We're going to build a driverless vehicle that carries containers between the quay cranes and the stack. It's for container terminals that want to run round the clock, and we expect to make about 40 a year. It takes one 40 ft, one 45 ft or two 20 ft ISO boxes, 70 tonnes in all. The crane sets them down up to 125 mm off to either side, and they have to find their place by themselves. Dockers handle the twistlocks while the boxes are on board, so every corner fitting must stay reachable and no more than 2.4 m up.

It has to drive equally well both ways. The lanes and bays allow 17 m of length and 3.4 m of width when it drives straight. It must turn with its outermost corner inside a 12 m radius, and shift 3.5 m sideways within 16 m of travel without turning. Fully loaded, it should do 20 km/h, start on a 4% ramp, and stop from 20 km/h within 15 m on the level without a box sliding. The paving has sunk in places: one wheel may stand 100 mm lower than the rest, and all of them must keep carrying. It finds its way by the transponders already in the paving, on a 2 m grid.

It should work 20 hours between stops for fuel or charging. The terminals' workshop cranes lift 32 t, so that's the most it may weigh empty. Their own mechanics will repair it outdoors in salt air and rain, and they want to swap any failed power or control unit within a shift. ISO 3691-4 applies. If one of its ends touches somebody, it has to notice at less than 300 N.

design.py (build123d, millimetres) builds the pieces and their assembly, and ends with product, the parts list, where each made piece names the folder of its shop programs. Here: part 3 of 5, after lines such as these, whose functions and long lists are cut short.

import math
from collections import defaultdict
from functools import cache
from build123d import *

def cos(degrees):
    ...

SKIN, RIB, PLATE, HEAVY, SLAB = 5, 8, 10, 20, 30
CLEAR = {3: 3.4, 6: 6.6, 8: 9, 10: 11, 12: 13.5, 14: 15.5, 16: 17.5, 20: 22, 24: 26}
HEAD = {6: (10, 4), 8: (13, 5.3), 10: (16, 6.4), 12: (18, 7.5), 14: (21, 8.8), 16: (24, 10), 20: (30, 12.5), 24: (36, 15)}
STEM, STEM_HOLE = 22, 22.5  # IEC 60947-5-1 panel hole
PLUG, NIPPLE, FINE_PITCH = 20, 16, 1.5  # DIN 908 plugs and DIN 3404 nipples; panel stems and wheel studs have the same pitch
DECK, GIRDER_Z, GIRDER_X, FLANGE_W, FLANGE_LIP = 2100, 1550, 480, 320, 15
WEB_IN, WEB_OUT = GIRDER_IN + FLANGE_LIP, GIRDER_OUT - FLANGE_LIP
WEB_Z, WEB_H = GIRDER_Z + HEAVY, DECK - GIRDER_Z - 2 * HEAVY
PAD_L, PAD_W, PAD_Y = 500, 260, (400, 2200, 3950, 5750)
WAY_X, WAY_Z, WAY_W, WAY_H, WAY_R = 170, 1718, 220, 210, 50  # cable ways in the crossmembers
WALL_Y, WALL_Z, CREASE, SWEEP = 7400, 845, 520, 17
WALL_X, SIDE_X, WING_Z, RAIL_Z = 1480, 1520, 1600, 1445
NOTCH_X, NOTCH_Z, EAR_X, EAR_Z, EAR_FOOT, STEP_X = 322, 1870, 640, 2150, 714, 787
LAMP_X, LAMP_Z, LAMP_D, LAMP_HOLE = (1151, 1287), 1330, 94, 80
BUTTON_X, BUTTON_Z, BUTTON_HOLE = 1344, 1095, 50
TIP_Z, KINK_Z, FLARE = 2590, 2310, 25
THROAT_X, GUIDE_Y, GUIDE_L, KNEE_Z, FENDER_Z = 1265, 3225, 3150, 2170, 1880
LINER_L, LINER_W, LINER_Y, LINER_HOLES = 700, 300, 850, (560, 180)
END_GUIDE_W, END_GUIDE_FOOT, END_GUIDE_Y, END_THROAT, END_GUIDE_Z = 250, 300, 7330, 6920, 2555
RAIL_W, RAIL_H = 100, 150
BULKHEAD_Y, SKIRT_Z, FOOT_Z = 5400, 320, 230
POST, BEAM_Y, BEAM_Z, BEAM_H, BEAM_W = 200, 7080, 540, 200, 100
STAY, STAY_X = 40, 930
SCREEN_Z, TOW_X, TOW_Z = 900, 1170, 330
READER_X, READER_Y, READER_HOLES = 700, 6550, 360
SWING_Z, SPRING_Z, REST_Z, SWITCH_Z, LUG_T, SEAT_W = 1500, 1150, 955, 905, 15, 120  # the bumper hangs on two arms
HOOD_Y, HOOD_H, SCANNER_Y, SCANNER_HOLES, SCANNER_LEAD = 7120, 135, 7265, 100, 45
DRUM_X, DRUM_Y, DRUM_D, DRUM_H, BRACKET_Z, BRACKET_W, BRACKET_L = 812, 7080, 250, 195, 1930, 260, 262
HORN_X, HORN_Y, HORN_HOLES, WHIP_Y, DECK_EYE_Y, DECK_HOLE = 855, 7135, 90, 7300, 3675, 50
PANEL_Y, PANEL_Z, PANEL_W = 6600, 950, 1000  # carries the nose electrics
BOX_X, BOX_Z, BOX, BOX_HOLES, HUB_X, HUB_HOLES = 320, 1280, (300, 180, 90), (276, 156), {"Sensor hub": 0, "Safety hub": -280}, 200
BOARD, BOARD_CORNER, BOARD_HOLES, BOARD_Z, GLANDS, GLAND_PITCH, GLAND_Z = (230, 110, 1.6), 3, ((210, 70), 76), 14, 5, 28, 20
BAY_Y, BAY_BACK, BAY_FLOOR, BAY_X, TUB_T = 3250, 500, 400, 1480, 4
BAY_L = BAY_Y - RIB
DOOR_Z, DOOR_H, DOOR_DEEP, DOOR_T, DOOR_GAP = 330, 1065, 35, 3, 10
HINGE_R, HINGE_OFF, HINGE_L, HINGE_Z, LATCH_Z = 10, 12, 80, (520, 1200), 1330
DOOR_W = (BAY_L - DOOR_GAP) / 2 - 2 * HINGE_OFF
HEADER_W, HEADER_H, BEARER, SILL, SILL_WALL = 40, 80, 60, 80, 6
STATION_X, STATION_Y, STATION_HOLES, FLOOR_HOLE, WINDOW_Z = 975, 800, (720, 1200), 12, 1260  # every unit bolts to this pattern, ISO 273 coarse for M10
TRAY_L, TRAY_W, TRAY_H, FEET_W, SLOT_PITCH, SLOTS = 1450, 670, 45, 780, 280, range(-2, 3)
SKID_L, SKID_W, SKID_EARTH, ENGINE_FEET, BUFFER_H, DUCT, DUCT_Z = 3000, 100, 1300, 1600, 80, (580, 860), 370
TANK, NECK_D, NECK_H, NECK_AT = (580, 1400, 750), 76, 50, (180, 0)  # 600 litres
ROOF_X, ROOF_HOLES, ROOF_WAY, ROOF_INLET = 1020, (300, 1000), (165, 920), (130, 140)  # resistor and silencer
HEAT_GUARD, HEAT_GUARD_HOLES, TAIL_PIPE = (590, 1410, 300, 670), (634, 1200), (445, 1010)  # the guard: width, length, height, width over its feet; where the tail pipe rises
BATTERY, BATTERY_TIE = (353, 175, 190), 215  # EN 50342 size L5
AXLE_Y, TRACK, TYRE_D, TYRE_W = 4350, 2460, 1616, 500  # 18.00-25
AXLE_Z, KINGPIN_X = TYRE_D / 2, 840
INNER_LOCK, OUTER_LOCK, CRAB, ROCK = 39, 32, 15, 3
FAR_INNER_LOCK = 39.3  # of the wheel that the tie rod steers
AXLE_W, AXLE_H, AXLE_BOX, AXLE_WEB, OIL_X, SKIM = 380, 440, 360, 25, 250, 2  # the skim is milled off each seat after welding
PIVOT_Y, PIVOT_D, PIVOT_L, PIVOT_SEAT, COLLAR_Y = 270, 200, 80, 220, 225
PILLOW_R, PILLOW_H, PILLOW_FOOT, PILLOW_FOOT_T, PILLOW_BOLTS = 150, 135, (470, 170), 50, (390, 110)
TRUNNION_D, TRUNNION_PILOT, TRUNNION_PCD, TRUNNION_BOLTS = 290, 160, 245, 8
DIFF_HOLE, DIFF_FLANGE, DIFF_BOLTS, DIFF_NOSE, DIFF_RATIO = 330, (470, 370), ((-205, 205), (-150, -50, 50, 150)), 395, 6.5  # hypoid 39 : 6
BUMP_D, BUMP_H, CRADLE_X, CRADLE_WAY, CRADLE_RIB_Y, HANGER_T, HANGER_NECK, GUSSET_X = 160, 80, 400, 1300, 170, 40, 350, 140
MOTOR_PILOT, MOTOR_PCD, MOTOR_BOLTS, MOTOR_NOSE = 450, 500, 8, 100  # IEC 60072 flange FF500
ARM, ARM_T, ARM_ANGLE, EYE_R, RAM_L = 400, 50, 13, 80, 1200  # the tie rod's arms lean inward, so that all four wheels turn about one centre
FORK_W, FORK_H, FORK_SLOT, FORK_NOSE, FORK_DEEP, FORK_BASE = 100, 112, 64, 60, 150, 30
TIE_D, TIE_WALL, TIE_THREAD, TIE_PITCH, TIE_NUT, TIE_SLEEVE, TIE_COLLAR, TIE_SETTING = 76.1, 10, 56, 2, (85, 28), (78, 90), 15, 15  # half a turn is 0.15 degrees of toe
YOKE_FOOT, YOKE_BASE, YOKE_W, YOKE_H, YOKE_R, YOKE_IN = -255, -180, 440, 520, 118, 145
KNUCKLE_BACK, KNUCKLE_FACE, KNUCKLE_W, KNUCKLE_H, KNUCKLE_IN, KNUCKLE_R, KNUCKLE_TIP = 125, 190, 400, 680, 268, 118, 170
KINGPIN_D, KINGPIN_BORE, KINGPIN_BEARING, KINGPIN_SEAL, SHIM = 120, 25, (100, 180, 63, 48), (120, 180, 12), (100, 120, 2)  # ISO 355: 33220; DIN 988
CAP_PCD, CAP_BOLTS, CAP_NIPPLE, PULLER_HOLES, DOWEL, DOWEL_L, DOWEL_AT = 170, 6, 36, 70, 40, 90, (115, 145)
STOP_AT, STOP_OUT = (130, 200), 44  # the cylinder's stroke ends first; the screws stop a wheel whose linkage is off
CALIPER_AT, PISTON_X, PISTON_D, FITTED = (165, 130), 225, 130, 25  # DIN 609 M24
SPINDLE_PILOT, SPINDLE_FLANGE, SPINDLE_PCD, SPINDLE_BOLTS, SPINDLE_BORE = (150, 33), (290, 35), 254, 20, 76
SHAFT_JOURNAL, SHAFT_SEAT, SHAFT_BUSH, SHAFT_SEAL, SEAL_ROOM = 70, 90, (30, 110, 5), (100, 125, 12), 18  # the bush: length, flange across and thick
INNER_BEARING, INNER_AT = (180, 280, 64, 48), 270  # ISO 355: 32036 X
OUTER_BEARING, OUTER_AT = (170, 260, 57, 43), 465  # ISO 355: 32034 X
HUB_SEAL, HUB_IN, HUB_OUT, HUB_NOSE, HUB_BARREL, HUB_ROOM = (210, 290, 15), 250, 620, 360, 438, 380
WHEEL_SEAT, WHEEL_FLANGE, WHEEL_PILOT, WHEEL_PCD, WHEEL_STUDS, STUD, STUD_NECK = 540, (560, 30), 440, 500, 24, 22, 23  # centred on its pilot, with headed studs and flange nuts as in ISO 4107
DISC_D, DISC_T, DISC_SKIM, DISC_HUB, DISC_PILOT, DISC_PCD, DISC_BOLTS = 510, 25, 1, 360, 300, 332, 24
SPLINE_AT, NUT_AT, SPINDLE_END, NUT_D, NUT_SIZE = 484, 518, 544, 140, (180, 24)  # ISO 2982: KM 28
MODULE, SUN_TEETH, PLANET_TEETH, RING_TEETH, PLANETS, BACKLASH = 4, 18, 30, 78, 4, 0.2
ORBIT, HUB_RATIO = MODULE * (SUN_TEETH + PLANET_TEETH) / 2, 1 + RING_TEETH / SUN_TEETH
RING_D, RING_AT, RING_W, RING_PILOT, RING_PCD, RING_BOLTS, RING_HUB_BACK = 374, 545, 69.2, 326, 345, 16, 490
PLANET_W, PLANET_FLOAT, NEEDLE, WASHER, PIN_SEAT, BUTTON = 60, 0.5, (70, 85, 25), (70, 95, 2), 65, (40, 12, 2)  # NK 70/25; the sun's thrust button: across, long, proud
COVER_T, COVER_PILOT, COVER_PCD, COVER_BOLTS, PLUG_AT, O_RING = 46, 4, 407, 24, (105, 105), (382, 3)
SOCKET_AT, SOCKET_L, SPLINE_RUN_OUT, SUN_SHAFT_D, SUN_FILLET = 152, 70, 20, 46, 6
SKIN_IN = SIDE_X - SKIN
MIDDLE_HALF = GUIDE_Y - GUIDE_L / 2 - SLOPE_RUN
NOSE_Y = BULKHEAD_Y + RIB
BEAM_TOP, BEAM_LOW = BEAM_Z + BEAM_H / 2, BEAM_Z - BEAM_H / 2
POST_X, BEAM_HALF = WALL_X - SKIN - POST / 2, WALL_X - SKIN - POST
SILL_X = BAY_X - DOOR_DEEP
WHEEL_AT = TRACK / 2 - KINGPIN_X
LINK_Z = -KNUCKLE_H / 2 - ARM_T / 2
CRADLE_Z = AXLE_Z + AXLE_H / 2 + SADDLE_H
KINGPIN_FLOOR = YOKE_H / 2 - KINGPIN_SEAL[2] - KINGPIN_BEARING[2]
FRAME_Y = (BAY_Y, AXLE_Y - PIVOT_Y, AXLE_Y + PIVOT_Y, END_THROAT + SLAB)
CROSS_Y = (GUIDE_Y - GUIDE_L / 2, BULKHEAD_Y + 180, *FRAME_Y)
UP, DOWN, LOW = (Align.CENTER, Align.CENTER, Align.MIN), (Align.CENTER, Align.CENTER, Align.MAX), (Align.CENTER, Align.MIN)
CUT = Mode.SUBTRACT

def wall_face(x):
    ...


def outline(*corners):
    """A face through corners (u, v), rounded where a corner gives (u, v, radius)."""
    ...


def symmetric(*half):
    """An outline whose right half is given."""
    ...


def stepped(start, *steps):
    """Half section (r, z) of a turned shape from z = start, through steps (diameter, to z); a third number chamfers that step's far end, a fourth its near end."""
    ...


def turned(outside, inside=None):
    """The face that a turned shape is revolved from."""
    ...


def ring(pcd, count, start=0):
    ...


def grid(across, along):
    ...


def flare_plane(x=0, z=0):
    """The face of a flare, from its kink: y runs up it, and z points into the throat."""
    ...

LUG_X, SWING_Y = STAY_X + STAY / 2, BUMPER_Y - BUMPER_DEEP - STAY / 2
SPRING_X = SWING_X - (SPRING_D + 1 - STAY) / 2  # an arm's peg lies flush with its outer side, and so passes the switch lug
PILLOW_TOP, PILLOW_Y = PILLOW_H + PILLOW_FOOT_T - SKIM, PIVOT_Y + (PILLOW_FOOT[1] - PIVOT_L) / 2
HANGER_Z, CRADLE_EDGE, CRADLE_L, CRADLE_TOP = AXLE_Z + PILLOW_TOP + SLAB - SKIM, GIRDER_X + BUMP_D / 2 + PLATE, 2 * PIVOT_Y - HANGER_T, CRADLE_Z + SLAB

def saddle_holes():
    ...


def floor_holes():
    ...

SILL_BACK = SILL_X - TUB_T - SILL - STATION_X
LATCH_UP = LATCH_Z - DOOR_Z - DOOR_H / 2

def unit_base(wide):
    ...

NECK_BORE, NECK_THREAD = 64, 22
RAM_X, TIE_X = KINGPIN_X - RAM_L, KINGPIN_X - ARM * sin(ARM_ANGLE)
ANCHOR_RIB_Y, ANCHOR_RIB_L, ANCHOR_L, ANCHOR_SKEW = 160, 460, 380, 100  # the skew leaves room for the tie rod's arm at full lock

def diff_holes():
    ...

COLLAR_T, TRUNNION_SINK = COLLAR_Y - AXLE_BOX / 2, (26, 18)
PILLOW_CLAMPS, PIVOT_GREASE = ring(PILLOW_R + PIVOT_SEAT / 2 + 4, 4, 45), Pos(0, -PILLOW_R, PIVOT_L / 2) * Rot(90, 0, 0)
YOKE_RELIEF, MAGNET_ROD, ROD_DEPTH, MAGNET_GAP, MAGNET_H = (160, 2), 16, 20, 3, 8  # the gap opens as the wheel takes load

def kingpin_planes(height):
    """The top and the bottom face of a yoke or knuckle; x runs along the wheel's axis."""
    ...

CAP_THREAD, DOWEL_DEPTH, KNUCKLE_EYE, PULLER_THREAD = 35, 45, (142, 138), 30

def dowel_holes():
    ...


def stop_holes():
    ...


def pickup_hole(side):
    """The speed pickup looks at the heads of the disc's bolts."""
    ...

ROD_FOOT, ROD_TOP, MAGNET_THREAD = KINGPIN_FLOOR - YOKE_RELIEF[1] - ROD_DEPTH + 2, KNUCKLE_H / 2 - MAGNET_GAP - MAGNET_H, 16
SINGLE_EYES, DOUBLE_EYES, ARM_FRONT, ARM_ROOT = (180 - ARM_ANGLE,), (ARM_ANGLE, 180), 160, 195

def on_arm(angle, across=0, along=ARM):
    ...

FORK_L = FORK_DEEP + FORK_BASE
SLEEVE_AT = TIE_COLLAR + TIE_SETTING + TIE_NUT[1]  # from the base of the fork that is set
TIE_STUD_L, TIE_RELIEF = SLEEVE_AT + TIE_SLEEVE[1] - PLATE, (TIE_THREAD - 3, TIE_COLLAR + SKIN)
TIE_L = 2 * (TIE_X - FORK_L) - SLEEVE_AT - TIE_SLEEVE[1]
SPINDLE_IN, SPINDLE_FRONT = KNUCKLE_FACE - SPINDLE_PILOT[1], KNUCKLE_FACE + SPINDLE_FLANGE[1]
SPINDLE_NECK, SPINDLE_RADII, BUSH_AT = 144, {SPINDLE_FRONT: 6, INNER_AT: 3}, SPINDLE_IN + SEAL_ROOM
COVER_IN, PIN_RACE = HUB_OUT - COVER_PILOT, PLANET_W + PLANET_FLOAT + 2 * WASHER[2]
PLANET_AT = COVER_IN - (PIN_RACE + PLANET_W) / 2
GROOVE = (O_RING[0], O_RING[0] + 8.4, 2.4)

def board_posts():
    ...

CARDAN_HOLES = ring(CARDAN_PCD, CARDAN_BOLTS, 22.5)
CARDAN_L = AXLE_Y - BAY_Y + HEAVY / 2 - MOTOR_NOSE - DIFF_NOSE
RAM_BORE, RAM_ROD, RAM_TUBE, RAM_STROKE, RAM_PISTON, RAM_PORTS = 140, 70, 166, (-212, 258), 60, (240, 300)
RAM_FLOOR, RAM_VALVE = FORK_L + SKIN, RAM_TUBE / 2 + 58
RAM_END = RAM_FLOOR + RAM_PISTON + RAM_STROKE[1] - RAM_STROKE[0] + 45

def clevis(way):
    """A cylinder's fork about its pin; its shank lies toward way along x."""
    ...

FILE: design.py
@cache
def make_ram_rod():
    piston, r = RAM_FLOOR - RAM_STROKE[0] - RAM_L, RAM_BORE / 2 - 0.04
    with BuildPart() as piece:
        add(clevis(-1))
        revolve(outline((piston, 0), (piston, r), (piston + RAM_PISTON, r), (piston + RAM_PISTON, RAM_ROD / 2), (-FORK_L, RAM_ROD / 2), (-FORK_L, 0)), Axis.X)
    return piece.part


SENSOR_H = 45


@cache
def make_angle_sensor():
    with BuildPart() as piece:
        revolve(turned(stepped(-HEAVY, (PLUG, 0), (32, SENSOR_H, 4))))
    return piece.part


@cache
def make_sensor_magnet():
    with BuildPart() as piece:
        with BuildSketch():
            RegularPolygon(MAGNET_ROD / 2, 6, major_radius=False)
        extrude(amount=MAGNET_H)
        Cylinder(8 / 2, MAGNET_THREAD, align=DOWN)
    return piece.part


def panel_device(stem, *steps):
    """A device whose M22 stem passes a panel at z = 0."""
    with BuildPart() as piece:
        revolve(turned(stepped(-stem, (STEM, 0), *steps)))
    return piece.part


PICKUP_STEM = HUB_IN - DISC_T - HEAD[12][1] - 2.5 - KNUCKLE_BACK


@cache
def make_speed_pickup():
    return panel_device(PICKUP_STEM, (32, 12), (20, 30, 2))


# ---------------------------------------------------------------- Bought units of the noses
DEVICE_STEM = 35


@cache
def make_stop_button():
    return panel_device(DEVICE_STEM, (32, 14), (20, 26), (42, 44, 6))


SWITCH_L = 30


@cache
def make_bumper_switch():
    return panel_device(LUG_T, (28, 8), (20, SWITCH_L, 2))


@cache
def make_deck_eye():
    return panel_device(DEVICE_STEM, (44, 60, 4))


@cache
def make_whip_mast():
    return panel_device(DEVICE_STEM, (60, 10), (36, 205), (52, 232, 4))


@cache
def make_whip():
    with BuildPart() as piece:
        revolve(turned(stepped(232, (28, 450, 6))))
    return piece.part


@cache
def make_tube_aerial():
    return panel_device(DEVICE_STEM, (40, 75), (56, 240, 5))


@cache
def make_drum_aerial():
    with BuildPart() as piece:
        Cylinder(DRUM_D / 2, DRUM_H, align=UP)
        fillet(piece.edges().filter_by(GeomType.CIRCLE), RIB)
        Cylinder(16 / 2, 36, align=UP, mode=CUT)
    return piece.part


@cache
def make_horn():
    with BuildPart() as piece:
        with BuildSketch():
            RectangleRounded(140, 140, 15)
        extrude(amount=275)
        with Locations(Plane.XZ.offset(-70)), Locations((0, 150)), GridLocations(0, 30, 1, 6):
            Box(100, 12, 16, mode=CUT)
        with Locations(grid(HORN_HOLES, 0)):
            Cylinder(8 / 2, 20, align=UP, mode=CUT)
    return piece.part


@cache
def make_lamp_grommet():
    with BuildPart() as piece:
        revolve(turned(stepped(-18, (LAMP_HOLE, 0, 0, 2), (LAMP_D, 6, 2)), stepped(-18, (LAMP_HOLE - 6, 6))))
    return piece.part


@cache
def make_grommet(hole):
    with BuildPart() as piece:
        revolve(turned(stepped(-RIB, (hole + 0.5, 0, 0, 1), (hole + RIB, 3, 1)), stepped(-RIB, (hole - 6, 3))))
    return piece.part


@cache
def make_way_guard():
    with BuildPart() as piece:
        for more, deep, mode in ((0.25, -PLATE - 4, Mode.ADD), (PLATE, 4, Mode.ADD), (-4, HEAVY, CUT)):
            with BuildSketch():
                RectangleRounded(WAY_W + 2 * more, WAY_H + 2 * more, WAY_R + more)
            extrude(amount=deep, both=mode is CUT, mode=mode)
    return piece.part


@cache
def make_lamp():
    with BuildPart() as piece:
        revolve(turned(stepped(-40, (24, -22), (LAMP_HOLE - 4, 7, 0, 2)) + [(26, 13), (12, 16)]))
    return piece.part


@cache
def make_reflector(d):
    with BuildPart() as piece:
        revolve(turned(stepped(0, (d, 7, 2))))
    return piece.part


@cache
def make_crane_target():
    with BuildPart() as piece:
        with BuildSketch():
            RectangleRounded(140, 60, 8)
        extrude(amount=RIB)
    return piece.part


@cache
def make_scanner():
    with BuildPart() as piece:
        with BuildSketch():
            RectangleRounded(155, 150, 15)
        extrude(amount=50)
        with Locations((0, 12, 50)):
            Cone(48, 62, 50, align=UP)
        with Locations((0, 12, 100)):
            Cylinder(64, 10, align=UP)
        with Locations(grid(SCANNER_HOLES, 0)):
            Cylinder(8 / 2, 16, align=UP, mode=CUT)
    return piece.part


READER = (2500, 500, 80)


@cache
def make_transponder_reader():
    with BuildPart() as piece:
        with BuildSketch():
            RectangleRounded(*READER[:2], 50)
        extrude(amount=READER[2])
        chamfer(piece.edges().group_by(Axis.Z)[0], 15)
        with Locations(Rot(180, 0, 0)), Locations(grid(2 * READER_X, READER_HOLES)):
            CounterBoreHole(CLEAR[8] / 2, 18, 50, 2 * READER[2])
    return piece.part


def gland_places():
    return [Pos((k - GLANDS // 2) * GLAND_PITCH, -BOX[1] / 2, GLAND_Z) * Rot(90, 0, 0) for k in range(GLANDS)]


@cache
def make_nose_box():
    with BuildPart() as piece:
        with BuildSketch():
            RectangleRounded(*BOX[:2], 10)
        extrude(amount=BOX[2])
        with BuildSketch(Plane.XY.offset(4)):
            Rectangle(BOX[0] - 12, BOX[1] - 12)
            with Locations(grid(*BOX_HOLES)):
                Circle(11, mode=CUT)
        extrude(amount=BOX[2], mode=CUT)
        with Locations(board_posts()):
            Cylinder(3.5, BOARD_Z, align=UP)
        with Locations(Plane.XY.offset(BOARD_Z)), Locations(board_posts()):
            Hole(3 / 2, 9)
        with Locations(grid(*BOX_HOLES)):
            Cylinder(8 / 2, 16, align=UP, mode=CUT)
        with Locations(Plane.XY.offset(BOX[2])), Locations(grid(*BOX_HOLES)):
            Hole(6 / 2, 18)
        with Locations(gland_places()):
            Hole(16 / 2, 7)
    return piece.part


@cache
def make_nose_box_lid():
    with BuildPart() as piece:
        with BuildSketch():
            RectangleRounded(*BOX[:2], 10)
            with Locations(grid(*BOX_HOLES)):
                Circle(CLEAR[6] / 2, mode=CUT)
        extrude(amount=6)
    return piece.part


def hub_sockets():
    return [((k % 6 - 2.5) * 34, (k // 6 - 0.5) * 50, 62) for k in range(12)]


@cache
def make_sensor_hub():
    with BuildPart() as piece:
        with BuildSketch():
            RectangleRounded(250, 110, 10)
        extrude(amount=50)
        with Locations(hub_sockets()):
            Cylinder(8, 12, align=DOWN)
        with Locations(grid(HUB_HOLES, 0)):
            Cylinder(8 / 2, 16, align=UP, mode=CUT)
    return piece.part


# ---------------------------------------------------------------- Bought units of the bays
def hinge_half(way):
    with BuildPart(mode=Mode.PRIVATE) as piece:
        with BuildSketch():
            Circle(HINGE_R)
            with Locations((way * HINGE_OFF / 2, 0)):
                Rectangle(HINGE_OFF, 12)
        extrude(amount=way * HINGE_L)
    return piece.part


@cache
def make_hinge_pin():
    with BuildPart() as piece:
        add(hinge_half(-1))
        Cylinder(13 / 2, 40, align=UP)
    return piece.part


@cache
def make_hinge_socket():
    with BuildPart() as piece:
        add(hinge_half(1))
        Cylinder(13.1 / 2, 42, align=UP, mode=CUT)
    return piece.part


LATCH_GRIP = DOOR_DEEP + HEADER_W


@cache
def make_latch_housing():
    with BuildPart() as piece:
        revolve(turned(stepped(-LATCH_GRIP + 0.1, (18, -DEVICE_STEM), (STEM, 0), (34, 6, 2)), stepped(-LATCH_GRIP + 0.1, (12.1, 0), (20.1, 6))))
    return piece.part


@cache
def make_latch_spindle():
    with BuildPart() as piece:
        revolve(turned(stepped(-LATCH_GRIP, (12, 0.1), (20, 6))))
        with Locations((0, 0, 6)):
            Box(8, 8, 8, align=UP)
    return piece.part


@cache
def make_latch_tongue():
    with BuildPart() as piece:
        with BuildSketch(Plane.XY.offset(-LATCH_GRIP)):
            with Locations((0, 25)):
                SlotOverall(76, 26, rotation=90)
        extrude(amount=-5)
    return piece.part


TERMINALS, SOCKET_ROW, SOCKET_D, SOCKET_H = (-180, -60, 60, 180), 45, 52, 25


def tray_unit(long, wide, high, fins):
    """An enclosed unit on its base plate: eight touch-proof sockets on top, cooling fins toward the door."""
    with BuildPart() as piece:
        extrude(unit_base(wide), amount=HEAVY)
        with BuildSketch():
            RectangleRounded(long, wide, 12)
        extrude(amount=high)
        with Locations((long / 2, 0, high / 2)), GridLocations(0, (wide - 40) / fins, 1, fins):
            Box(40, 8, high - 60)
        with Locations([(x, y, high) for x in TERMINALS for y in (-SOCKET_ROW, SOCKET_ROW)]):
            Cylinder(SOCKET_D / 2, SOCKET_H, align=UP)
    return piece.part


CAPACITOR_H, INVERTER_H, CONTROLLER_H = 425, 480, 300
FUSE_SPAN = SLOT_PITCH - 2 * SOCKET_ROW


@cache
def make_capacitor_module():
    return tray_unit(540, 265, CAPACITOR_H, 8)


@cache
def make_storage_fuse():
    """A service plug: it latches onto the sockets of two modules, and pulling it parts the string."""
    with BuildPart() as piece:
        with BuildSketch(Plane.XY.offset(-HEAVY)):
            RectangleRounded(70, FUSE_SPAN + 70, PLATE)
        extrude(amount=80)
        with Locations(grid(0, FUSE_SPAN)):
            Cylinder(SOCKET_D / 2, HEAVY, align=DOWN, mode=CUT)
    return piece.part


@cache
def make_inverter():
    return tray_unit(500, 250, INVERTER_H, 7)


@cache
def make_link_box():
    return tray_unit(500, 260, INVERTER_H, 2)


@cache
def make_controller():
    return tray_unit(460, 160, CONTROLLER_H, 4)


BATTERY_POLE = (140, 55, BATTERY[2] + 18)


@cache
def make_battery():
    with BuildPart() as piece:
        with BuildSketch():
            RectangleRounded(*BATTERY[:2], 8)
        extrude(amount=BATTERY[2])
        with Locations((0, *BATTERY_POLE[1:])), Locations(grid(2 * BATTERY_POLE[0], 0)):
            Cylinder(9, 18, align=DOWN)
    return piece.part


@cache
def make_battery_fuse():
    with BuildPart() as piece:
        with BuildSketch(Plane.XY.offset(-15)):
            RectangleRounded(45, 45, SKIN)
        extrude(amount=50)
        Cylinder(9, 15, align=DOWN, mode=CUT)
    return piece.part


CRANK_Z, GENERATOR_PLUG, TURBO, ENGINE_PLUG, FUEL_STOP, FUEL_INLET, STARTER = 270, (0, 800, 610), (270, 150, 600), (-215, 0, 470), (-215, 80, 470), (-215, -120, 350), (-215, 200, 250)


@cache
def make_generator_set():
    """Its feet stand on z = 0; the crankshaft lies along y, the generator toward +y."""
    along = Pos(0, 0, CRANK_Z) * Rot(-90, 0, 0)
    with BuildPart() as piece:
        with BuildSketch(Plane.XZ.offset(-250)):
            add(symmetric((130, -60, 20), (150, 130), (215, 160, 20), (215, 520, 20), (150, 540), (150, 680), (115, 690), (115, 770, 30)))
        extrude(amount=1100)
        with BuildSketch():
            with Locations(grid(0, ENGINE_FEET)):
                RectangleRounded(FEET_W + 30, 110, 20)
        extrude(amount=HEAVY)
        with Locations(grid(*STATION_HOLES[:1], ENGINE_FEET)):
            Hole(CLEAR[16] / 2, SLAB)
        with Locations(along):
            add(Solid.revolve(turned(stepped(250, (560, 400, 15), (510, 1100, 30), (300, 1150, 10))), 360, Axis.Z))
            add(Solid.revolve(turned(stepped(-1150, (640, -1030, 40), (140, -930), (220, -850))), 360, Axis.Z))
        with Locations((0, -1260, DUCT_Z)):
            Box(820, 220, DUCT[1])  # radiator
        with BuildSketch(Plane.XZ.offset(1370)):  # its canvas duct, to the slotted wall
            with Locations((0, DUCT_Z)):
                Rectangle(*DUCT)
                Rectangle(DUCT[0] - PLATE, DUCT[1] - PLATE, mode=CUT)
        extrude(amount=BAY_L / 2 - SKIN - 1370)
        with Locations(GENERATOR_PLUG):
            Box(280, 320, 110, align=DOWN)
        with Locations((-255, -520, 640)):
            Cylinder(120, 520, rotation=(90, 0, 0))  # air filter
        with Locations((190, -300, 600)):
            Cylinder(50, 900, rotation=(90, 0, 0))  # exhaust manifold
        with Locations((TURBO[0], TURBO[1] - 70, TURBO[2])):
            Cylinder(100, 140, rotation=(90, 0, 0))
    return piece.part


OIL_TANK_H, PUMP_PLUG, VALVE_PLUGS, VALVE_PORTS = 330, (120, -330, 755), [(-200, y, 600) for y in (-350, -290)], [(-200, y, 600) for y in range(-210, 630, 70)]


@cache
def make_hydraulic_unit():
    with BuildPart() as piece:
        with BuildSketch():
            RectangleRounded(FEET_W, TRAY_L - 100, 20)
            with Locations(grid(*STATION_HOLES)):
                Circle(10 / 2, mode=CUT)
        extrude(amount=PLATE)
        with BuildSketch():
            RectangleRounded(TRAY_W, TRAY_L - 120, 30)
        extrude(amount=OIL_TANK_H)
        with Locations(Pos(PUMP_PLUG[0], 0, OIL_TANK_H + 195) * Rot(-90, 0, 0)):
            add(Solid.revolve(turned(stepped(-650, (400, 50, 10, 30), (300, 130), (220, 400, 15))), 360, Axis.Z))  # motor and pump
        with Locations(PUMP_PLUG):
            Box(150, 170, 100, align=DOWN)
        with Locations((VALVE_PORTS[0][0], 110, OIL_TANK_H)):
            Box(130, 1000, VALVE_PORTS[0][2] - OIL_TANK_H, align=UP)  # valve block
        with Locations((30, 540, OIL_TANK_H), (230, 540, OIL_TANK_H)):
            add(Solid.revolve(turned([(40, 0), (40, 30), (95, 60, 40), (95, 440, 80), (10, 440)]), 360, Axis.Z))  # accumulators
    return piece.part


ROOF_UNIT_L = 1300


def roof_feet():
    with BuildPart(mode=Mode.PRIVATE) as piece:
        with Locations(grid(0, ROOF_HOLES[1])):
            Box(ROOF_HOLES[0] + 60, 60, SLAB, align=UP)
        with Locations(grid(*ROOF_HOLES)):
            Cylinder(12 / 2, 24, align=UP, mode=CUT)
    return piece.part


@cache
def make_brake_resistor():
    with BuildPart() as piece:
        add(roof_feet())
        with Locations((0, 0, SLAB)):
            Box(480, ROOF_UNIT_L, 210, align=UP)
        with Locations((0, 0, 240)), GridLocations(0, 85, 1, 14):
            Box(400, 45, 60, mode=CUT)
    return piece.part


@cache
def make_silencer():
    with BuildPart() as piece:
        add(roof_feet())
        with BuildSketch(Plane.XZ):
            with Locations((0, ROOF_INLET[1])):
                SlotOverall(460, 225)
        extrude(amount=ROOF_UNIT_L / 2, both=True)
        reach, foot = 400, ROOF_INLET[1] - 55
        for wall, mode in ((0, Mode.ADD), (4, CUT)):  # tail pipe, from the end and up past the dockers' heads
            with Locations(Pos(TAIL_PIPE[0] - reach, TAIL_PIPE[1] - reach, ROOF_INLET[1]) * Rot(0, 0, 45) * Rot(0, 90, 0)):
                Cylinder(45 - wall, reach / cos(45), align=UP, mode=mode)
            with Locations(Pos(*TAIL_PIPE, foot + wall)):
                Cylinder(50 - wall, TIP_Z - WING_Z - foot - wall, align=UP, mode=mode)
    return piece.part


@cache
def make_filler_cap():
    with BuildPart() as piece:
        revolve(turned(stepped(-NECK_THREAD + 4, (100, 12, 5)), stepped(-NECK_THREAD + 4, (NECK_D, 0)) + [(0, 0), (0, 12)]))
    return piece.part


@cache
def make_fuel_pickup():
    with BuildPart() as piece:
        revolve(turned(stepped(-TANK[2] + PLATE, (12, -DEVICE_STEM), (STEM, 0), (40, 30, 3))))
    return piece.part


# ---------------------------------------------------------------- Layout: where each copy sits, what holds it, and how it gets there
PLACES, BODIES = defaultdict(list), defaultdict(list, chassis=[])
JOINS, JOINTS, LOOPS, COUPLES, STOPS, BENDS, SPRINGS, DRIVES, TYRES, CABLES = ([] for _ in range(10))
HERE, OVER, ABOUT, FLIP = Location(), Rot(180, 0, 0), Rot(0, 0, 180), Rot(0, 180, 0)
ALONG, BACK = Rot(-90, 0, 0), Rot(90, 0, 0)  # z toward the end; z toward the middle
FACING, OUT = ABOUT * BACK, Rot(0, 0, 90) * BACK  # z toward the end, or to the side, with y up
ENDS = {"front": ABOUT, "rear": HERE}
X, Y, Z = Vector(1, 0, 0), Vector(0, 1, 0), Vector(0, 0, 1)


def point(frame, *at):
    return [round(v, 3) for v in (frame * Pos(*at)).position]


def heading(frame, way):
    return [round(v, 5) + 0 for v in (frame * Pos(way)).position - frame.position]


def spots(points, z=0, turn=HERE):
    return [Pos(x, y, z) * turn for x, y in points]


def fit(steps, name, frame, places=HERE, way=None, travel=0, body="chassis", **joins):
    """Adds copies of a piece, joined to others as the keywords say. They come from way; without one, they come with the step before."""
    copies = []
    for place in places if isinstance(places, list) else [places]:
        PLACES[name].append(frame * place)
        copies.append(f"{name}-{len(PLACES[name])}")
    BODIES[body] += copies
    JOINS.extend([copy, other, how] for how, others in joins.items() for other in others for copy in copies)
    if way is not None:
        steps.append({"put": list(copies), **approach(frame, way, travel)})
    elif steps:
        steps[-1]["put"] += copies
    else:
        steps.append({"put": list(copies)})
    return copies

def approach(frame, way, travel):
    if isinstance(way, list):
        return {"path": [heading(frame, move) for move in way]}
    return {"from": heading(frame, way), "travel": travel}


def bring(steps, name, group, frame, way, travel=0):
    steps += [{"group": name, "steps": group}, {"put": ["@" + name], **approach(frame, way, travel)}]


def hinge(name, on, frame, axis=Z, **words):
    JOINTS.append({"name": name, "type": "hinge", "on": on, "moves": name, "at": point(frame, 0, 0, 0), "axis": heading(frame, axis), **words})
    return name


def panel_mount(steps, name, frame, thick, nut_way, way=(Z * 120,)):
    """A device through a panel, and its nut behind."""
    fit(steps, name, frame, HERE, list(way))
    fit(steps, "Panel nut", frame, Pos(0, 0, -thick) * OVER, nut_way)


def from_both_sides(steps, name, frame, points, z, turn, first, body="chassis"):
    """Bolts under the vehicle: each comes in from its own side, and then goes first backward into its hole."""
    for side in (-1, 1):
        fit(steps, name, frame, spots([p for p in points if p[0] * side > 0], z, turn), [first, X * side * SIDE_X], body=body)


def either_way(stations):
    return [0, *stations, *[-y for y in stations]]


def lay_girder(steps, side):
    frame, group, web_x = Pos(side * GIRDER_X, 0, 0) * (HERE if side > 0 else ABOUT), [], (WEB_OUT - WEB_IN - RIB) / 2
    low = fit(group, "Girder flange", frame, Pos(0, 0, GIRDER_Z))
    ribs = fit(group, "Diaphragm", frame, [Pos(0, y, WEB_Z) for y in either_way(FRAME_Y)], Z, 100, weld=low)
    inner = fit(group, "Inner web", frame, Pos(-web_x, 0, WEB_Z), -X, 100, weld=low + ribs)
    outer = fit(group, "Outer web", frame, Pos(web_x, 0, WEB_Z), X, 100, weld=low + ribs)
    top = fit(group, "Girder flange", frame, Pos(0, 0, DECK - HEAVY), Z, 100, weld=inner + outer)
    fit(group, "Landing pad", frame, [Pos(0, y, DECK) for y in either_way(PAD_Y)[1:]], Z, 100, weld=top)
    bring(steps, f"girder {side}", group, frame, X, 200)
    return {"low": low, "inner": inner, "outer": outer, "top": top}


def lay_spine(steps):
    left = lay_girder(steps, -1)
    cross = fit(steps, "Crossmember", HERE, [Pos(0, y, WEB_Z) for y in either_way(CROSS_Y)], X, 200, weld=left["inner"])
    deck = fit(steps, "Centre deck", HERE, Pos(0, 0, NOTCH_Z - SKIN), X, 200, weld=left["inner"] + cross)
    right = lay_girder(steps, 1)
    JOINS.extend([copy, right["inner"][0], "weld"] for copy in cross + deck)
    return {-1: left, 1: right}, cross


def lay_mounts(steps, end, frame, lows):
    """What hangs under both girders toward one end."""
    webs = fit(steps, "Cradle web", frame, spots([(x, AXLE_Y) for x in (-CRADLE_X, CRADLE_X)], CRADLE_TOP), -Z, 100)
    JOINS.extend([web, low, "weld"] for web, low in zip(webs, lows))
    floor = fit(steps, "Cradle floor", frame, Pos(0, AXLE_Y, CRADLE_Z), -Z, 100, weld=webs)
    for turn, web, low in zip((ABOUT, HERE), webs, lows):
        half = frame * Pos(0, AXLE_Y, 0) * turn
        fit(steps, "Cradle rib", half * Pos(CRADLE_X + HEAVY / 2, 0, 0), spots(grid(0, 2 * CRADLE_RIB_Y), CRADLE_TOP), X, 300, weld=floor + [web, low])
        if end == "front":
            fit(steps, "Rock stop", half * Pos(GIRDER_X, 0, 0), spots(grid(0, 2 * CRADLE_RIB_Y), CRADLE_Z), -Z, 100, weld=floor)
    for turn in (ABOUT, HERE):
        half = frame * Pos(0, AXLE_Y, 0) * turn
        if end == "front":
            hanger = fit(steps, "Axle hanger", half, Pos(0, PIVOT_Y, HANGER_Z), Y, 100, weld=lows + floor + webs)
            foot = fit(steps, "Hanger foot", half, Pos(0, PILLOW_Y, AXLE_Z + PILLOW_TOP), -Z, 100, weld=hanger)
            fit(steps, "Hanger gusset", half * Pos(0, PIVOT_Y + HANGER_T / 2, 0), spots(grid(2 * GUSSET_X, 0), HANGER_Z), Y, 200, weld=hanger + foot)
        else:
            fit(steps, "Cradle wall", half, Pos(0, (CRADLE_L + HEAVY) / 2, CRADLE_Z), Y, 100, weld=lows + floor + webs)
    plate = fit(steps, "Motor plate", frame, Pos(0, BAY_Y, AXLE_Z), -Z, 100, weld=lows)
    for x, low in zip((-CRADLE_X, CRADLE_X), lows):
        fit(steps, "Motor gusset", frame, Pos(x, BAY_Y - HEAVY / 2, GIRDER_Z), -Y, 100, weld=plate + [low])
    fit(steps, "Nose panel", frame, Pos(0, PANEL_Y, PANEL_Z), -Z, 100, weld=lows)
    return plate, fit(steps, "Bulkhead", frame, Pos(0, BULKHEAD_Y + RIB / 2, SKIRT_Z), -Z, 300, weld=lows)


def lay_side_guide(steps, frame, side, girder, plate, wall_kind):
    turn = HERE if side > 0 else ABOUT
    wall = fit(steps, wall_kind, frame, Pos(side * BAY_BACK, BAY_Y, SKIRT_Z) * turn, X * side, 300, weld=girder["outer"] + plate)
    fender = fit(steps, "Fender top", frame, Pos(side * (WEB_OUT + SKIN_IN) / 2, GUIDE_Y, FENDER_Z), X * side, 100, weld=girder["outer"] + wall)
    guide = frame * Pos(side * THROAT_X, GUIDE_Y, FENDER_Z) * turn
    ribs = fit(steps, "Guide rib", guide, spots([(PLATE, y) for y in (-LINER_Y, side * (BAY_Y - GUIDE_Y), LINER_Y)]), Z, 100, weld=fender)
    face = fit(steps, "Guide wall", guide, HERE, Z, 750, weld=fender + ribs)
    ends = []
    for way, name in ((1, "Right guide end"), (-1, "Left guide end")):
        ends += fit(steps, name, guide, Pos(0, way * GUIDE_L / 2, KNEE_Z - FENDER_Z) * (HERE if way > 0 else ABOUT), [Z * 20, X * 1000], weld=girder["outer"] + face)
    skin = fit(steps, "Guide side", frame, Pos(side * (SIDE_X - SKIN / 2), GUIDE_Y, RAIL_Z), X * side, 100, weld=fender + face + ends + wall)
    return wall, skin, guide * Location(flare_plane(0, KINK_Z - FENDER_Z))


def lay_nose(steps, frame, girders, bulkhead):
    posts, decks, flares = [], [], []
    wall = fit(steps, "End wall", frame, Pos(0, WALL_Y, WALL_Z), Y, 400, weld=[copy for g in girders.values() for copy in g["inner"] + g["top"] + g["low"]])
    for side, girder in girders.items():
        rail = fit(steps, "Nose rail", frame, Pos(side * (SIDE_X - RAIL_W / 2), NOSE_Y, RAIL_Z + RAIL_H / 2) * ALONG * (HERE if side > 0 else ABOUT), Z, 1300, weld=wall + bulkhead)
        decks += fit(steps, "Wing deck", frame, Pos(side * WEB_OUT, NOSE_Y, WING_Z - SKIN / 2) * (HERE if side > 0 else FLIP), [Z * 100, -Y * 70, X * side * 1000], weld=girder["outer"] + rail + wall + bulkhead)
        posts += fit(steps, "Corner post", frame, Pos(side * POST_X, BEAM_Y - POST / 2, FOOT_Z + HEAVY), X * side, 300, weld=rail)
        fit(steps, "Nose side", frame, Pos(side * (WALL_X - SKIN / 2), NOSE_Y, SKIRT_Z), X * side, 100, weld=rail + bulkhead + posts[-1:])
        fit(steps, "Drum bracket", frame, Pos(side * WEB_OUT, DRUM_Y, BRACKET_Z) * (HERE if side > 0 else ABOUT), X * side, 300, weld=girder["outer"])
        fit(steps, "Button guard", on_wing(frame, side * BUTTON_X, BUTTON_Z), HERE, Z, 100, weld=wall)
        guide = frame * Pos(side * GIRDER_X, END_THROAT, DECK)
        cheeks = fit(steps, "End guide cheek", guide, spots([(x, PLATE) for x, _ in grid(END_GUIDE_W - 2 * PLATE, 0)]), Z, 100, weld=girder["top"])
        face = fit(steps, "End guide face", guide, Rot(0, 0, 90), Z, 500, weld=girder["top"] + cheeks)
        fit(steps, "End guide back", guide, Pos(0, END_GUIDE_Y - END_THROAT, 0), Z, 500, weld=cheeks + face)
        flares.append(guide * Rot(0, 0, 90) * Location(flare_plane(0, KINK_Z - DECK)))
    stays = [fit(steps, "Nose stay", frame, Pos(side * STAY_X, BEAM_Y - SKIN - STAY / 2, BEAM_TOP), -Z, 1000, weld=[deck])[0] for side, deck in zip(girders, decks)]
    screen = fit(steps, "Slot screen", frame, Pos(0, BEAM_Y - SKIN - STAY, BEAM_TOP), -Z, 900, weld=stays)
    beam = fit(steps, "Nose beam", frame, Pos(0, BEAM_Y, BEAM_Z), -Z, 600, weld=posts + stays + screen)
    for side, post in zip(girders, posts):
        fit(steps, "Jack foot", frame, Pos(side * POST_X, BEAM_Y - POST / 2, FOOT_Z), -Z, 100, weld=[post])
    fit(steps, "Reader beam", frame, spots([(x, NOSE_Y) for x in (-READER_X, READER_X)], (BEAM_LOW + SKIRT_Z) / 2, ALONG), -Z, 300, weld=beam + bulkhead)
    fit(steps, "Beam stiffener", frame, spots([(x, BEAM_Y - PLATE) for x in (-TOW_X, TOW_X)], BEAM_Z), [-Y * 110, -Z * 700], weld=beam)
    fit(steps, "Tow eye", frame, spots([(x, BEAM_Y - BEAM_W / 2) for x in (-TOW_X, TOW_X)], BEAM_LOW), -Z, 300, weld=beam)
    for side, stay in zip(girders, stays):
        for name, z in (("Swing lug", SWING_Z), ("Switch lug", SWITCH_Z)):
            fit(steps, name, frame, Pos(side * (LUG_X + LUG_T / 2), SWING_Y, z), [Z * 40, -Y * 300, -Z * z], weld=[stay])
        fit(steps, "Spring peg", frame, Pos(side * SPRING_X, BEAM_Y - SKIN, SPRING_Z) * ALONG, [Y * 20, -X * side * 100, -Z * SPRING_Z], weld=[stay])
    return flares


def on_wing(frame, x, z):
    return frame * Pos(x, wall_face(x), z) * Rot(0, 0, -math.copysign(SWEEP, x)) * ALONG


def lay_bays(steps, side, girder, end_walls, skins):
    """One side's two bays. end_walls: toward -y and +y of that side's frame."""
    frame = HERE if side > 0 else ABOUT
    middle = fit(steps, "Bay middle wall", frame, Pos(BAY_BACK, 0, SKIRT_Z), X, 1100, weld=girder["low"])
    rail = fit(steps, "Middle rail", frame, Pos(SIDE_X - RAIL_W / 2, -MIDDLE_HALF, RAIL_Z + RAIL_H / 2) * ALONG, X, 200, weld=middle + skins)
    fit(steps, "Middle deck", frame, Pos(ROOF_X, 0, WING_Z - SKIN / 2) * (HERE if side > 0 else OVER), X, 1000, weld=girder["outer"] + rail + middle)
    bays = []
    for way, wall in zip((-1, 1), end_walls):
        bay = frame * Pos(STATION_X, way * BAY_Y / 2, BAY_FLOOR)
        tub = fit(steps, "Bay tub", bay, HERE, -Z, 1200, weld=middle + [wall] + girder["low"])
        sill = fit(steps, "Sill beam", bay, Pos(SILL_BACK + SILL / 2, -BAY_L / 2, -SILL / 2) * ALONG, -Z, 200, weld=tub + middle + [wall])
        stations = [y for x, y in floor_holes() if x > 0] + [-ENGINE_FEET / 2, ENGINE_FEET / 2] * ((side, way) == (1, -1))
        fit(steps, "Floor bearer", bay, [Pos(0, y - BEARER + 25, 0) * FLIP for y in stations], -Z, 200, weld=tub + sill)
        header = fit(steps, "Door header", frame, Pos(SILL_X - HEADER_W / 2, (way * BAY_Y - BAY_L) / 2, RAIL_Z - HEADER_H / 2) * ALONG, X, 200, weld=middle + [wall])
        bays.append(("Cabinet door" if (side, way) == (-1, -1) else "Grille door", frame * Pos(0, way * BAY_Y / 2, 0), {way: [wall], -way: middle}, header))
    return bays


DOOR_OPEN = 109


def lay_door(steps, bay, hand, kind, wall, header):
    name, group = f"door {len(PLACES['Latch tongue']) + 1}", []
    leaf = bay * Pos(BAY_X, hand * (DOOR_W + DOOR_GAP) / 2, DOOR_Z + DOOR_H / 2) * OUT
    axis = bay * Pos(BAY_X - HINGE_R, hand * (BAY_L / 2 - HINGE_OFF), 0) * Rot(0, 0, -90 * hand)
    door, latch = fit(group, kind, leaf, body=name), leaf * Pos(0, LATCH_UP, 0)
    for z in HINGE_Z:
        fit(group, "Hinge socket", axis, Pos(0, 0, z), -X, 50, name, weld=door)
        fit(group, "Hinge pin", axis, Pos(0, 0, z), weld=wall)
    housing = fit(group, "Latch housing", latch, HERE, Z, 120, name)
    spindle = fit(group, "Latch spindle", latch, body=name + " latch")
    fit(group, "Panel nut", latch, Pos(0, 0, -DOOR_T) * OVER, -Z, 120, name)
    tongue = fit(group, "Latch tongue", latch, HERE, -Z, 50, name + " latch")
    bring(steps, name, group, bay, [-Z * 40, X * 300])
    hinge(name, "chassis", axis * Pos(0, 0, HINGE_Z[0]), Z * hand, range=[0, DOOR_OPEN], after={name + " latch": 90}, holds_by=tongue + header)
    hinge(name + " latch", name, latch, range=[0, 90], holds_by=spindle + housing)


def lay_eye(steps, frame, holder, body, link):
    """A spherical bearing, pressed in from above; its ball turns with the link's pin."""
    fit(steps, "Link ring", frame, HERE, Z, 80, body, press=holder)
    fit(steps, "Link ball", frame, body=link)


def lay_axle(steps, end, frame):
    axle, group = ("front axle" if end == "front" else "chassis"), []
    centre, steering, crown, rotor = frame * Pos(0, AXLE_Y, AXLE_Z), f"{end} steering", f"{end} crown wheel", f"{end} motor"
    sides = {1: "left", -1: "right"} if end == "front" else {1: "right", -1: "left"}
    wheels = {side: centre * (HERE if side > 0 else ABOUT) * Pos(KINGPIN_X, 0, 0) * OUT for side in sides}
    knuckles = {1: steering, -1: f"{end} {sides[-1]} knuckle"}
    tie, barrel, rod = f"{end} tie rod", f"{end} cylinder", f"{end} cylinder rod"
    if end == "front":
        hinge(axle, "chassis", centre, Y, range=[-ROCK, ROCK], holds_by="load")

    # The beam is welded in a fixture, stress relieved, and then faced and bored as one
    # The yokes take single-bevel welds of full penetration; the bevels, which the welder cuts, are left out
    bottom = fit(group, "Axle bottom", centre, Pos(0, 0, -AXLE_H / 2), body=axle)
    inside = fit(group, "Axle diaphragm", centre, spots(grid(2 * GIRDER_X, 0)), Z, 100, axle, weld=bottom)
    webs = fit(group, "Differential web", centre * BACK, Pos(0, 0, AXLE_BOX / 2), Z, 100, axle, weld=bottom + inside)
    webs += fit(group, "Trunnion web", centre * ALONG, Pos(0, 0, AXLE_BOX / 2), Z, 100, axle, weld=bottom + inside)
    top = fit(group, "Axle top", centre, Pos(0, 0, AXLE_H / 2 - HEAVY), Z, 100, axle, weld=webs + inside)
    yokes = {side: fit(group, "Axle yoke", wheel, HERE, Z, 100, axle, weld=bottom + webs + top) for side, wheel in wheels.items()}
    ribs = fit(group, "Anchor rib", centre, spots([(RAM_X + ANCHOR_SKEW, -ANCHOR_RIB_Y), (RAM_X, ANCHOR_RIB_Y)], LINK_Z + ARM_T / 2), -Z, 100, axle, weld=bottom)
    anchor = fit(group, "Ram anchor", centre, Pos(RAM_X, ARM, LINK_Z - ARM_T / 2) * ABOUT, -Z, 100, axle, weld=ribs)
    if end == "rear":
        fit(group, "Axle block", centre, spots(grid(2 * GIRDER_X, 0), AXLE_H / 2), Z, 100, weld=top)
    lay_eye(group, centre * Pos(RAM_X, ARM, LINK_Z), anchor, axle, barrel)
    fit(group, "Oil plug", centre, Pos(OIL_X, 0, -AXLE_H / 2) * OVER, -Z, 60, axle)
    fit(group, "Filler plug", centre, Pos(OIL_X, 0, AXLE_H / 2), Z, 60, axle)

    # Differential and pivots
    nose = centre * BACK
    fit(group, "Differential housing", nose, HERE, Z, 400, axle)
    pinion = fit(group, "Pinion", nose, body=rotor)
    crown_wheel = fit(group, "Crown wheel", centre, Rot(0, 90, 0), body=crown)
    side_gears = {side: fit(group, "Side gear", wheel, Pos(0, 0, -KINGPIN_X) * Rot(0, 0, 180 / SUN_TEETH), body=f"{end} {sides[side]} half shaft") for side, wheel in wheels.items()}
    fit(group, "Differential bolt", nose, spots(diff_holes(), AXLE_BOX / 2 + 25), Z, 80, axle)
    tail = centre * Pos(0, AXLE_BOX / 2, 0) * ALONG
    closure, grip = ("Trunnion", COLLAR_T - TRUNNION_SINK[1]) if end == "front" else ("Axle cover", HEAVY)
    fit(group, closure, tail, HERE, Z, 60, axle)
    fit(group, "Trunnion screw", tail, spots(ring(TRUNNION_PCD, TRUNNION_BOLTS), grip), Z, 180, axle)
    for k, turn in enumerate((FACING, BACK) if end == "front" else ()):
        pivot, block = centre * turn * Pos(0, 0, PIVOT_Y - PIVOT_L / 2), []
        pillow = fit(block, "Pillow block", pivot)
        fit(block, "Pillow foot", pivot, Pos(0, PILLOW_H, PILLOW_FOOT[1] / 2) * ALONG, Y, 100, weld=pillow)
        fit(block, "Pivot bush", pivot, HERE, -Z, 100, press=pillow)
        fit(block, "Pivot nipple", pivot, PIVOT_GREASE, -Y, 80)
        bring(group, f"pillow {k + 1}", block, pivot, Z, 200)

    # The drive line, as couples from one wheel in to the crown wheel and out to the other
    hinge(crown, axle, Pos(centre.position), X)
    for side, wheel in wheels.items():
        name = f"{end} {sides[side]}"
        hinge(knuckles[side], axle, wheel, Y, range=[-INNER_LOCK, OUTER_LOCK] if side > 0 else [-OUTER_LOCK, FAR_INNER_LOCK])
        half_shaft, bell = lay_knuckle(group, wheel, name, axle, knuckles[side], yokes[side], side, (tie, rod))
        sun, planets, annulus = lay_hub(group, wheel, name, axle, knuckles[side], side)
        line = [(f"{name} wheel", f"{name} sun", HUB_RATIO, planets[:1] + sun, "planet"), (f"{name} sun", f"{name} half shaft", 1, bell + half_shaft, "unit"),
                (f"{name} half shaft", crown, 1, side_gears[side] + crown_wheel, "unit")]
        for outer, inner, ratio, pair, kind in line[::side]:
            follows, drive = (inner, outer)[::side]
            COUPLES.append({"follows": follows, "drive": drive, "ratio": ratio**side, "between": pair[::-side], kind: True})
        COUPLES.extend({"follows": f"{name} planet {k + 1}", "drive": f"{name} wheel", "ratio": -RING_TEETH / PLANET_TEETH, "between": [planet] + annulus, "planet": True} for k, planet in enumerate(planets))

    # The tie rod lies toward the vehicle's middle and the cylinder toward its end; one fork screws into the rod, to set the toe
    links, stroke, bar, head = centre * Pos(0, -ARM * cos(ARM_ANGLE), LINK_Z), centre * Pos(0, ARM, LINK_Z), [], []
    shank = links * Pos(TIE_X - FORK_L, 0, 0) * Rot(0, -90, 0)
    tube = fit(bar, "Tie rod tube", shank, Pos(0, 0, SLEEVE_AT + TIE_SLEEVE[1] + TIE_L / 2), body=tie)
    fit(bar, "Tie rod fork", links, Pos(-TIE_X, 0, 0) * ABOUT, -X, 100, tie, weld=tube)
    fit(bar, "Tie rod sleeve", shank, Pos(0, 0, SLEEVE_AT), -Z, 100, tie, weld=tube)
    fork = fit(head, "Tie rod fork", links, Pos(TIE_X, 0, 0), body=tie)
    fit(head, "Tie rod stud", shank, HERE, Z, 100, tie, weld=fork)
    fit(head, "Tie rod nut", shank, Pos(0, 0, SLEEVE_AT - TIE_NUT[1]), Z, TIE_STUD_L, tie)
    bring(bar, f"{tie} end", head, links, X, TIE_STUD_L)
    bring(group, tie, bar, links, -Y, 300)
    ram = fit(group, "Ram barrel", stroke, Pos(RAM_X, 0, 0), Y, 300, barrel) + fit(group, "Ram rod", stroke, Pos(KINGPIN_X, 0, 0), body=rod)
    for x, line, body in ((TIE_X, links, tie), (-TIE_X, links, tie), (RAM_X, stroke, barrel), (KINGPIN_X, stroke, rod)):
        pin = line * Pos(x, 0, -FORK_H / 2)
        fit(group, "Link pin", pin, HERE, Z, 130, body)
        fit(group, "Grease nipple", pin, Pos(0, 0, FORK_H + PLATE), Z, 40, body)
        fit(group, "Link pin cap", pin, OVER, -Z, 40, body)
        fit(group, "Link pin bolt", pin, Pos(0, 0, -RIB) * OVER, -Z, 60, body)
    hinge(tie, steering, links * Pos(TIE_X, 0, 0))
    hinge(barrel, axle, stroke * Pos(RAM_X, 0, 0))
    JOINTS.append({"name": rod, "type": "slide", "on": barrel, "moves": rod, "at": point(stroke, RAM_X + RAM_END, 0, 0), "axis": heading(stroke, X), "range": list(RAM_STROKE)})
    LOOPS.append({"between": [tie, knuckles[-1]], "at": point(links, -TIE_X, 0, 0), "axis": [0, 0, 1]})
    LOOPS.append({"between": [rod, steering], "at": point(stroke, KINGPIN_X, 0, 0), "axis": [0, 0, 1]})
    DRIVES.append({"joint": steering, "by": ram, "rated": STEER_TORQUE[0], "peak": STEER_TORQUE[1], "speed": 20, "brake": True})

    # Into the chassis from below, then the motor and its shaft
    if end == "front":
        seats = [(x, AXLE_Y) for x in (-GIRDER_X, GIRDER_X)]
        BENDS.extend([bump, *top] for bump in fit(steps, "Bump stop", frame, spots(seats, CRADLE_Z), -Z, 1000))
        from_both_sides(steps, "Bump stop bolt", frame, seats, CRADLE_TOP, HERE, Z * 80)
        STOPS.extend({"joint": axle, "at": way * ROCK, "between": [f"Rock stop-{2 - way}", *top]} for way in (1, -1))
        bolt, holes, z = "Pillow bolt", [(x, way * PILLOW_Y + y) for way in (-1, 1) for x, y in grid(*PILLOW_BOLTS)], PILLOW_H
    else:
        bolt, holes, z = "Axle block bolt", saddle_holes(), AXLE_H / 2
    bring(steps, f"{end} axle", group, frame, -Z, 900)
    for way in (1, -1):
        fit(steps, bolt, centre, spots([hole for hole in holes if hole[1] * way > 0], z, OVER), [-Z * 140, Y * way * 500, -Z * 1000])
    flange = frame * Pos(0, BAY_Y - HEAVY / 2, AXLE_Z) * FACING
    motor = fit(steps, "Motor stator", flange, HERE, [-Z * 130, -Y * 900]) + fit(steps, "Motor rotor", flange, body=rotor)
    fit(steps, "Motor bolt", flange, spots(ring(MOTOR_PCD, MOTOR_BOLTS, 22.5), HEAVY), [Z * 200, -Y * 1100])
    fit(steps, "Cardan shaft", nose, Pos(0, 0, DIFF_NOSE), X, SIDE_X, rotor)
    from_both_sides(steps, "Cardan bolt", nose, CARDAN_HOLES, DIFF_NOSE + 12, HERE, Z * 160, rotor)
    from_both_sides(steps, "Cardan bolt", nose, CARDAN_HOLES, DIFF_NOSE + CARDAN_L - 12, OVER, -Z * 60, rotor)
    hinge(rotor, "chassis", nose * Pos(0, 0, DIFF_NOSE), -Z)
    COUPLES.append({"follows": rotor, "drive": crown, "ratio": DIFF_RATIO, "between": pinion + crown_wheel, "unit": True})
    for side, wheel in wheels.items():
        name = f"{end} {sides[side]} wheel"
        TYRES.append([name, *fit(steps, "Tyre", wheel, Pos(0, 0, WHEEL_AT), Z, 600, name)])
        fit(steps, "Rim", wheel, Pos(0, 0, WHEEL_AT), body=name)
        fit(steps, "Wheel nut", wheel, spots(ring(WHEEL_PCD, WHEEL_STUDS), WHEEL_SEAT + HEAVY), Z, 120, name)
    DRIVES.append({"joint": f"{end} {sides[1]} wheel", "by": motor, "rated": AXLE_TORQUE[0], "peak": AXLE_TORQUE[1], "speed": WHEEL_SPEED, "brake": True})
    return wheels, knuckles


def lay_knuckle(steps, frame, name, axle, knuckle, yoke, side, links):
    """The half shaft, and the knuckle with its kingpins, arm and spindle."""
    clocked = frame * Rot(0, 0, 180 / SUN_TEETH)
    fit(steps, "Shaft bush", frame, Pos(0, 0, YOKE_BASE - SEAL_ROOM) * OVER, Z, 350, axle, press=yoke)
    fit(steps, "Shaft seal", frame, Pos(0, 0, YOKE_BASE) * OVER, Z, 350, axle, press=yoke)
    shaft = fit(steps, "Half shaft", clocked, HERE, Z, 1000, f"{name} half shaft"), fit(steps, "Joint bell", clocked, body=f"{name} sun")
    top, low = uprights = [frame * Location(plane) for plane in kingpin_planes(0)]
    for upright in uprights:
        fit(steps, "Kingpin cup", upright, Pos(0, 0, KINGPIN_FLOOR), Z, 80, axle, press=yoke)
        fit(steps, "Kingpin cone", upright, Pos(0, 0, KINGPIN_FLOOR), body=knuckle)
        fit(steps, "Kingpin seal", upright, Pos(0, 0, YOKE_H / 2 - KINGPIN_SEAL[2]), Z, 40, axle, press=yoke)
    aside = []
    casting = fit(aside, "Knuckle", frame, body=knuckle)
    fit(aside, "Stop nut", frame, spots(stop_holes(), KNUCKLE_BACK, OVER), -Z, 250, knuckle)
    fit(aside, "Stop screw", frame, spots(stop_holes(), KNUCKLE_BACK - STOP_OUT + HEAD[20][1], OVER), -Z, 250, knuckle)
    bring(steps, f"{name} knuckle casting", aside, frame, Z, 350)
    for upright in uprights:
        fit(steps, "Kingpin", upright, Pos(0, 0, KINGPIN_FLOOR + 2), Z, 160, knuckle, press=casting)
        fit(steps, "Kingpin shim", upright, Pos(0, 0, KNUCKLE_H / 2), Z, 40, knuckle)  # chosen to preload the bearings
    if side > 0:
        aside = []
        fit(aside, "Magnet rod", top, Pos(0, 0, ROD_TOP), body=axle, press=yoke)
        fit(aside, "Sensor magnet", top, Pos(0, 0, ROD_TOP), Z, 40, axle)
        bring(steps, f"{name} magnet", aside, top, Z, 200)
    cap = top * Pos(0, 0, KNUCKLE_H / 2 + HEAVY)
    fit(steps, "Kingpin cap", cap, Pos(0, 0, -HEAVY), Z, 60, knuckle)
    fit(steps, "Cap bolt", cap, spots(ring(CAP_PCD, CAP_BOLTS)), Z, 80, knuckle)
    fit(steps, "Angle sensor" if side > 0 else "Oil plug", cap, HERE, Z, 60, knuckle)
    fit(steps, "Grease nipple", cap, Pos(CAP_NIPPLE, 0, 0), Z, 80, knuckle)
    plate, aside = low * Pos(0, 0, KNUCKLE_H / 2), []
    kind, eyes = ("Double arm", DOUBLE_EYES) if side > 0 else ("Steering arm", SINGLE_EYES)
    fit(steps, "Arm dowel", plate, spots(dowel_holes(), -DOWEL_DEPTH), Z, 140, knuckle, press=casting)
    arm = fit(aside, kind, plate, body=knuckle)
    for angle, link in zip(eyes, links):
        lay_eye(aside, plate * Pos(*on_arm(angle), ARM_T / 2) * OVER, arm, knuckle, link)
    bring(steps, f"{name} arm", aside, plate, Z, 120)
    fit(steps, "Arm bolt", plate, spots(ring(CAP_PCD, CAP_BOLTS), ARM_T), Z, 140, knuckle)
    fit(steps, "Grease nipple", plate, Pos(0, 0, ARM_T), Z, 40, knuckle)
    aside = []
    spindle = fit(aside, "Spindle", frame, body=knuckle)
    fit(aside, "Shaft bush", frame, Pos(0, 0, BUSH_AT), -Z, 80, knuckle, press=spindle)
    fit(aside, "Shaft seal", frame, Pos(0, 0, SPINDLE_IN), -Z, 80, knuckle, press=spindle)
    bring(steps, f"{name} spindle", aside, frame, Z, 100)
    fit(steps, "Spindle bolt", frame, spots(ring(SPINDLE_PCD, SPINDLE_BOLTS), SPINDLE_FRONT), Z, 100, knuckle)
    fit(steps, "Speed pickup", frame, Pos(*pickup_hole(side), KNUCKLE_BACK) * OVER, -Z, 120, knuckle)
    return shaft


def lay_hub(steps, frame, name, axle, knuckle, side):
    """The hub on its bearings, the brake and the planetary set."""
    wheel, sun, shaft = (f"{name} {part}" for part in ("wheel", "sun", "half shaft"))
    clocked, rolling = frame * Rot(0, 0, 180 / SUN_TEETH), Z * heading(frame, Z)[0]
    aside, inner, outer = [], Pos(0, 0, INNER_AT + INNER_BEARING[2]) * OVER, Pos(0, 0, OUTER_AT - OUTER_BEARING[2])
    hub = fit(aside, "Hub", frame, body=wheel)
    fit(aside, "Inner cup", frame, inner, -Z, 100, wheel, press=hub)
    fit(aside, "Inner cone", frame, inner, body=knuckle)
    fit(aside, "Hub seal", frame, Pos(0, 0, INNER_AT - 3 - HUB_SEAL[2]), -Z, 50, wheel, press=hub)
    fit(aside, "Outer cup", frame, outer, Z, 230, wheel, press=hub)
    fit(aside, "Wheel stud", frame, spots(ring(WHEEL_PCD, WHEEL_STUDS), WHEEL_SEAT - WHEEL_FLANGE[1]), -Z, 400, wheel, press=hub)
    disc = frame * Pos(0, 0, HUB_IN) * OVER
    fit(aside, "Brake disc", disc, HERE, Z, 50, wheel)
    fit(aside, "Disc screw", disc, spots(ring(DISC_PCD, DISC_BOLTS), DISC_T), Z, 60, wheel)
    bring(steps, f"{name} hub", aside, frame, Z, 350)
    fit(steps, "Outer cone", frame, outer, Z, 230, knuckle)
    brake = frame * (ABOUT if side > 0 else HERE)
    fit(steps, "Caliper", brake, HERE, X, 250, knuckle)
    fit(steps, "Caliper bolt", brake, spots([(CALIPER_AT[0], y) for y in (-CALIPER_AT[1], CALIPER_AT[1])], KNUCKLE_BACK, OVER), -Z, 100, knuckle)
    aside = []
    fit(aside, "Ring hub", frame, body=knuckle)
    annulus = fit(aside, "Ring gear", frame, Pos(0, 0, RING_AT), Z, 40, knuckle)
    fit(aside, "Ring screw", frame, spots(ring(RING_PCD, RING_BOLTS), RING_HUB_BACK, OVER), -Z, 100, knuckle)
    bring(steps, f"{name} ring gear", aside, frame, Z, 200)
    fit(steps, "Spindle nut", frame, Pos(0, 0, NUT_AT), Z, 130, knuckle)
    sun_gear = fit(steps, "Sun shaft", clocked, Pos(0, 0, SOCKET_AT), Z, 500, sun)
    hinge(wheel, knuckle, frame * Pos(0, 0, WHEEL_AT), rolling)
    hinge(sun, knuckle, frame * Pos(0, 0, BUSH_AT + SHAFT_BUSH[0] / 2), rolling)
    hinge(shaft, axle, frame * Pos(0, 0, YOKE_BASE - SEAL_ROOM - SHAFT_BUSH[0] / 2), rolling)
    aside, planets = [], []
    carrier = fit(aside, "Planet carrier", frame, Pos(0, 0, HUB_OUT), body=wheel)
    fit(aside, "Sun button", frame, Pos(0, 0, COVER_IN), -Z, 40, wheel, press=carrier)
    for k, (x, y) in enumerate(ring(2 * ORBIT, PLANETS)):
        body, unit, geared = f"{name} planet {k + 1}", [], []
        pin, seat = frame * Pos(x, y, COVER_IN - PIN_RACE), frame * Pos(x, y, PLANET_AT) * Rot(0, 0, 360 * k / PLANETS * (1 - RING_TEETH / PLANET_TEETH))
        planets += fit(geared, "Planet", seat, body=body)
        for turn, way in ((HERE, Z), (OVER, -Z)):
            fit(geared, "Needle bearing", seat, Pos(0, 0, PLANET_W / 2) * turn, way, 80, body, press=planets[-1:])
        fit(unit, "Planet pin", pin, body=wheel, press=carrier)
        fit(unit, "Thrust washer", pin, HERE, Z, 130, wheel)
        bring(unit, body, geared, pin, Z, 130)
        fit(unit, "Thrust washer", pin, Pos(0, 0, PIN_RACE - WASHER[2]), Z, 80, wheel)
        bring(aside, f"{body} on its pin", unit, frame, -Z, 80)
        hinge(body, wheel, seat * Pos(0, 0, PLANET_W / 2), rolling)
    fit(aside, "Cover ring", frame, Pos(0, 0, HUB_OUT + GROOVE[2] / 2), -Z, 100, wheel)
    bring(steps, f"{name} carrier", aside, frame, Z, 120)
    fit(steps, "Cover bolt", frame, spots(ring(COVER_PCD, COVER_BOLTS), HUB_OUT + COVER_T), Z, 80, wheel)
    fit(steps, "Oil plug", frame, Pos(*PLUG_AT, HUB_OUT + COVER_T), Z, 40, wheel)
    return sun_gear, planets, annulus
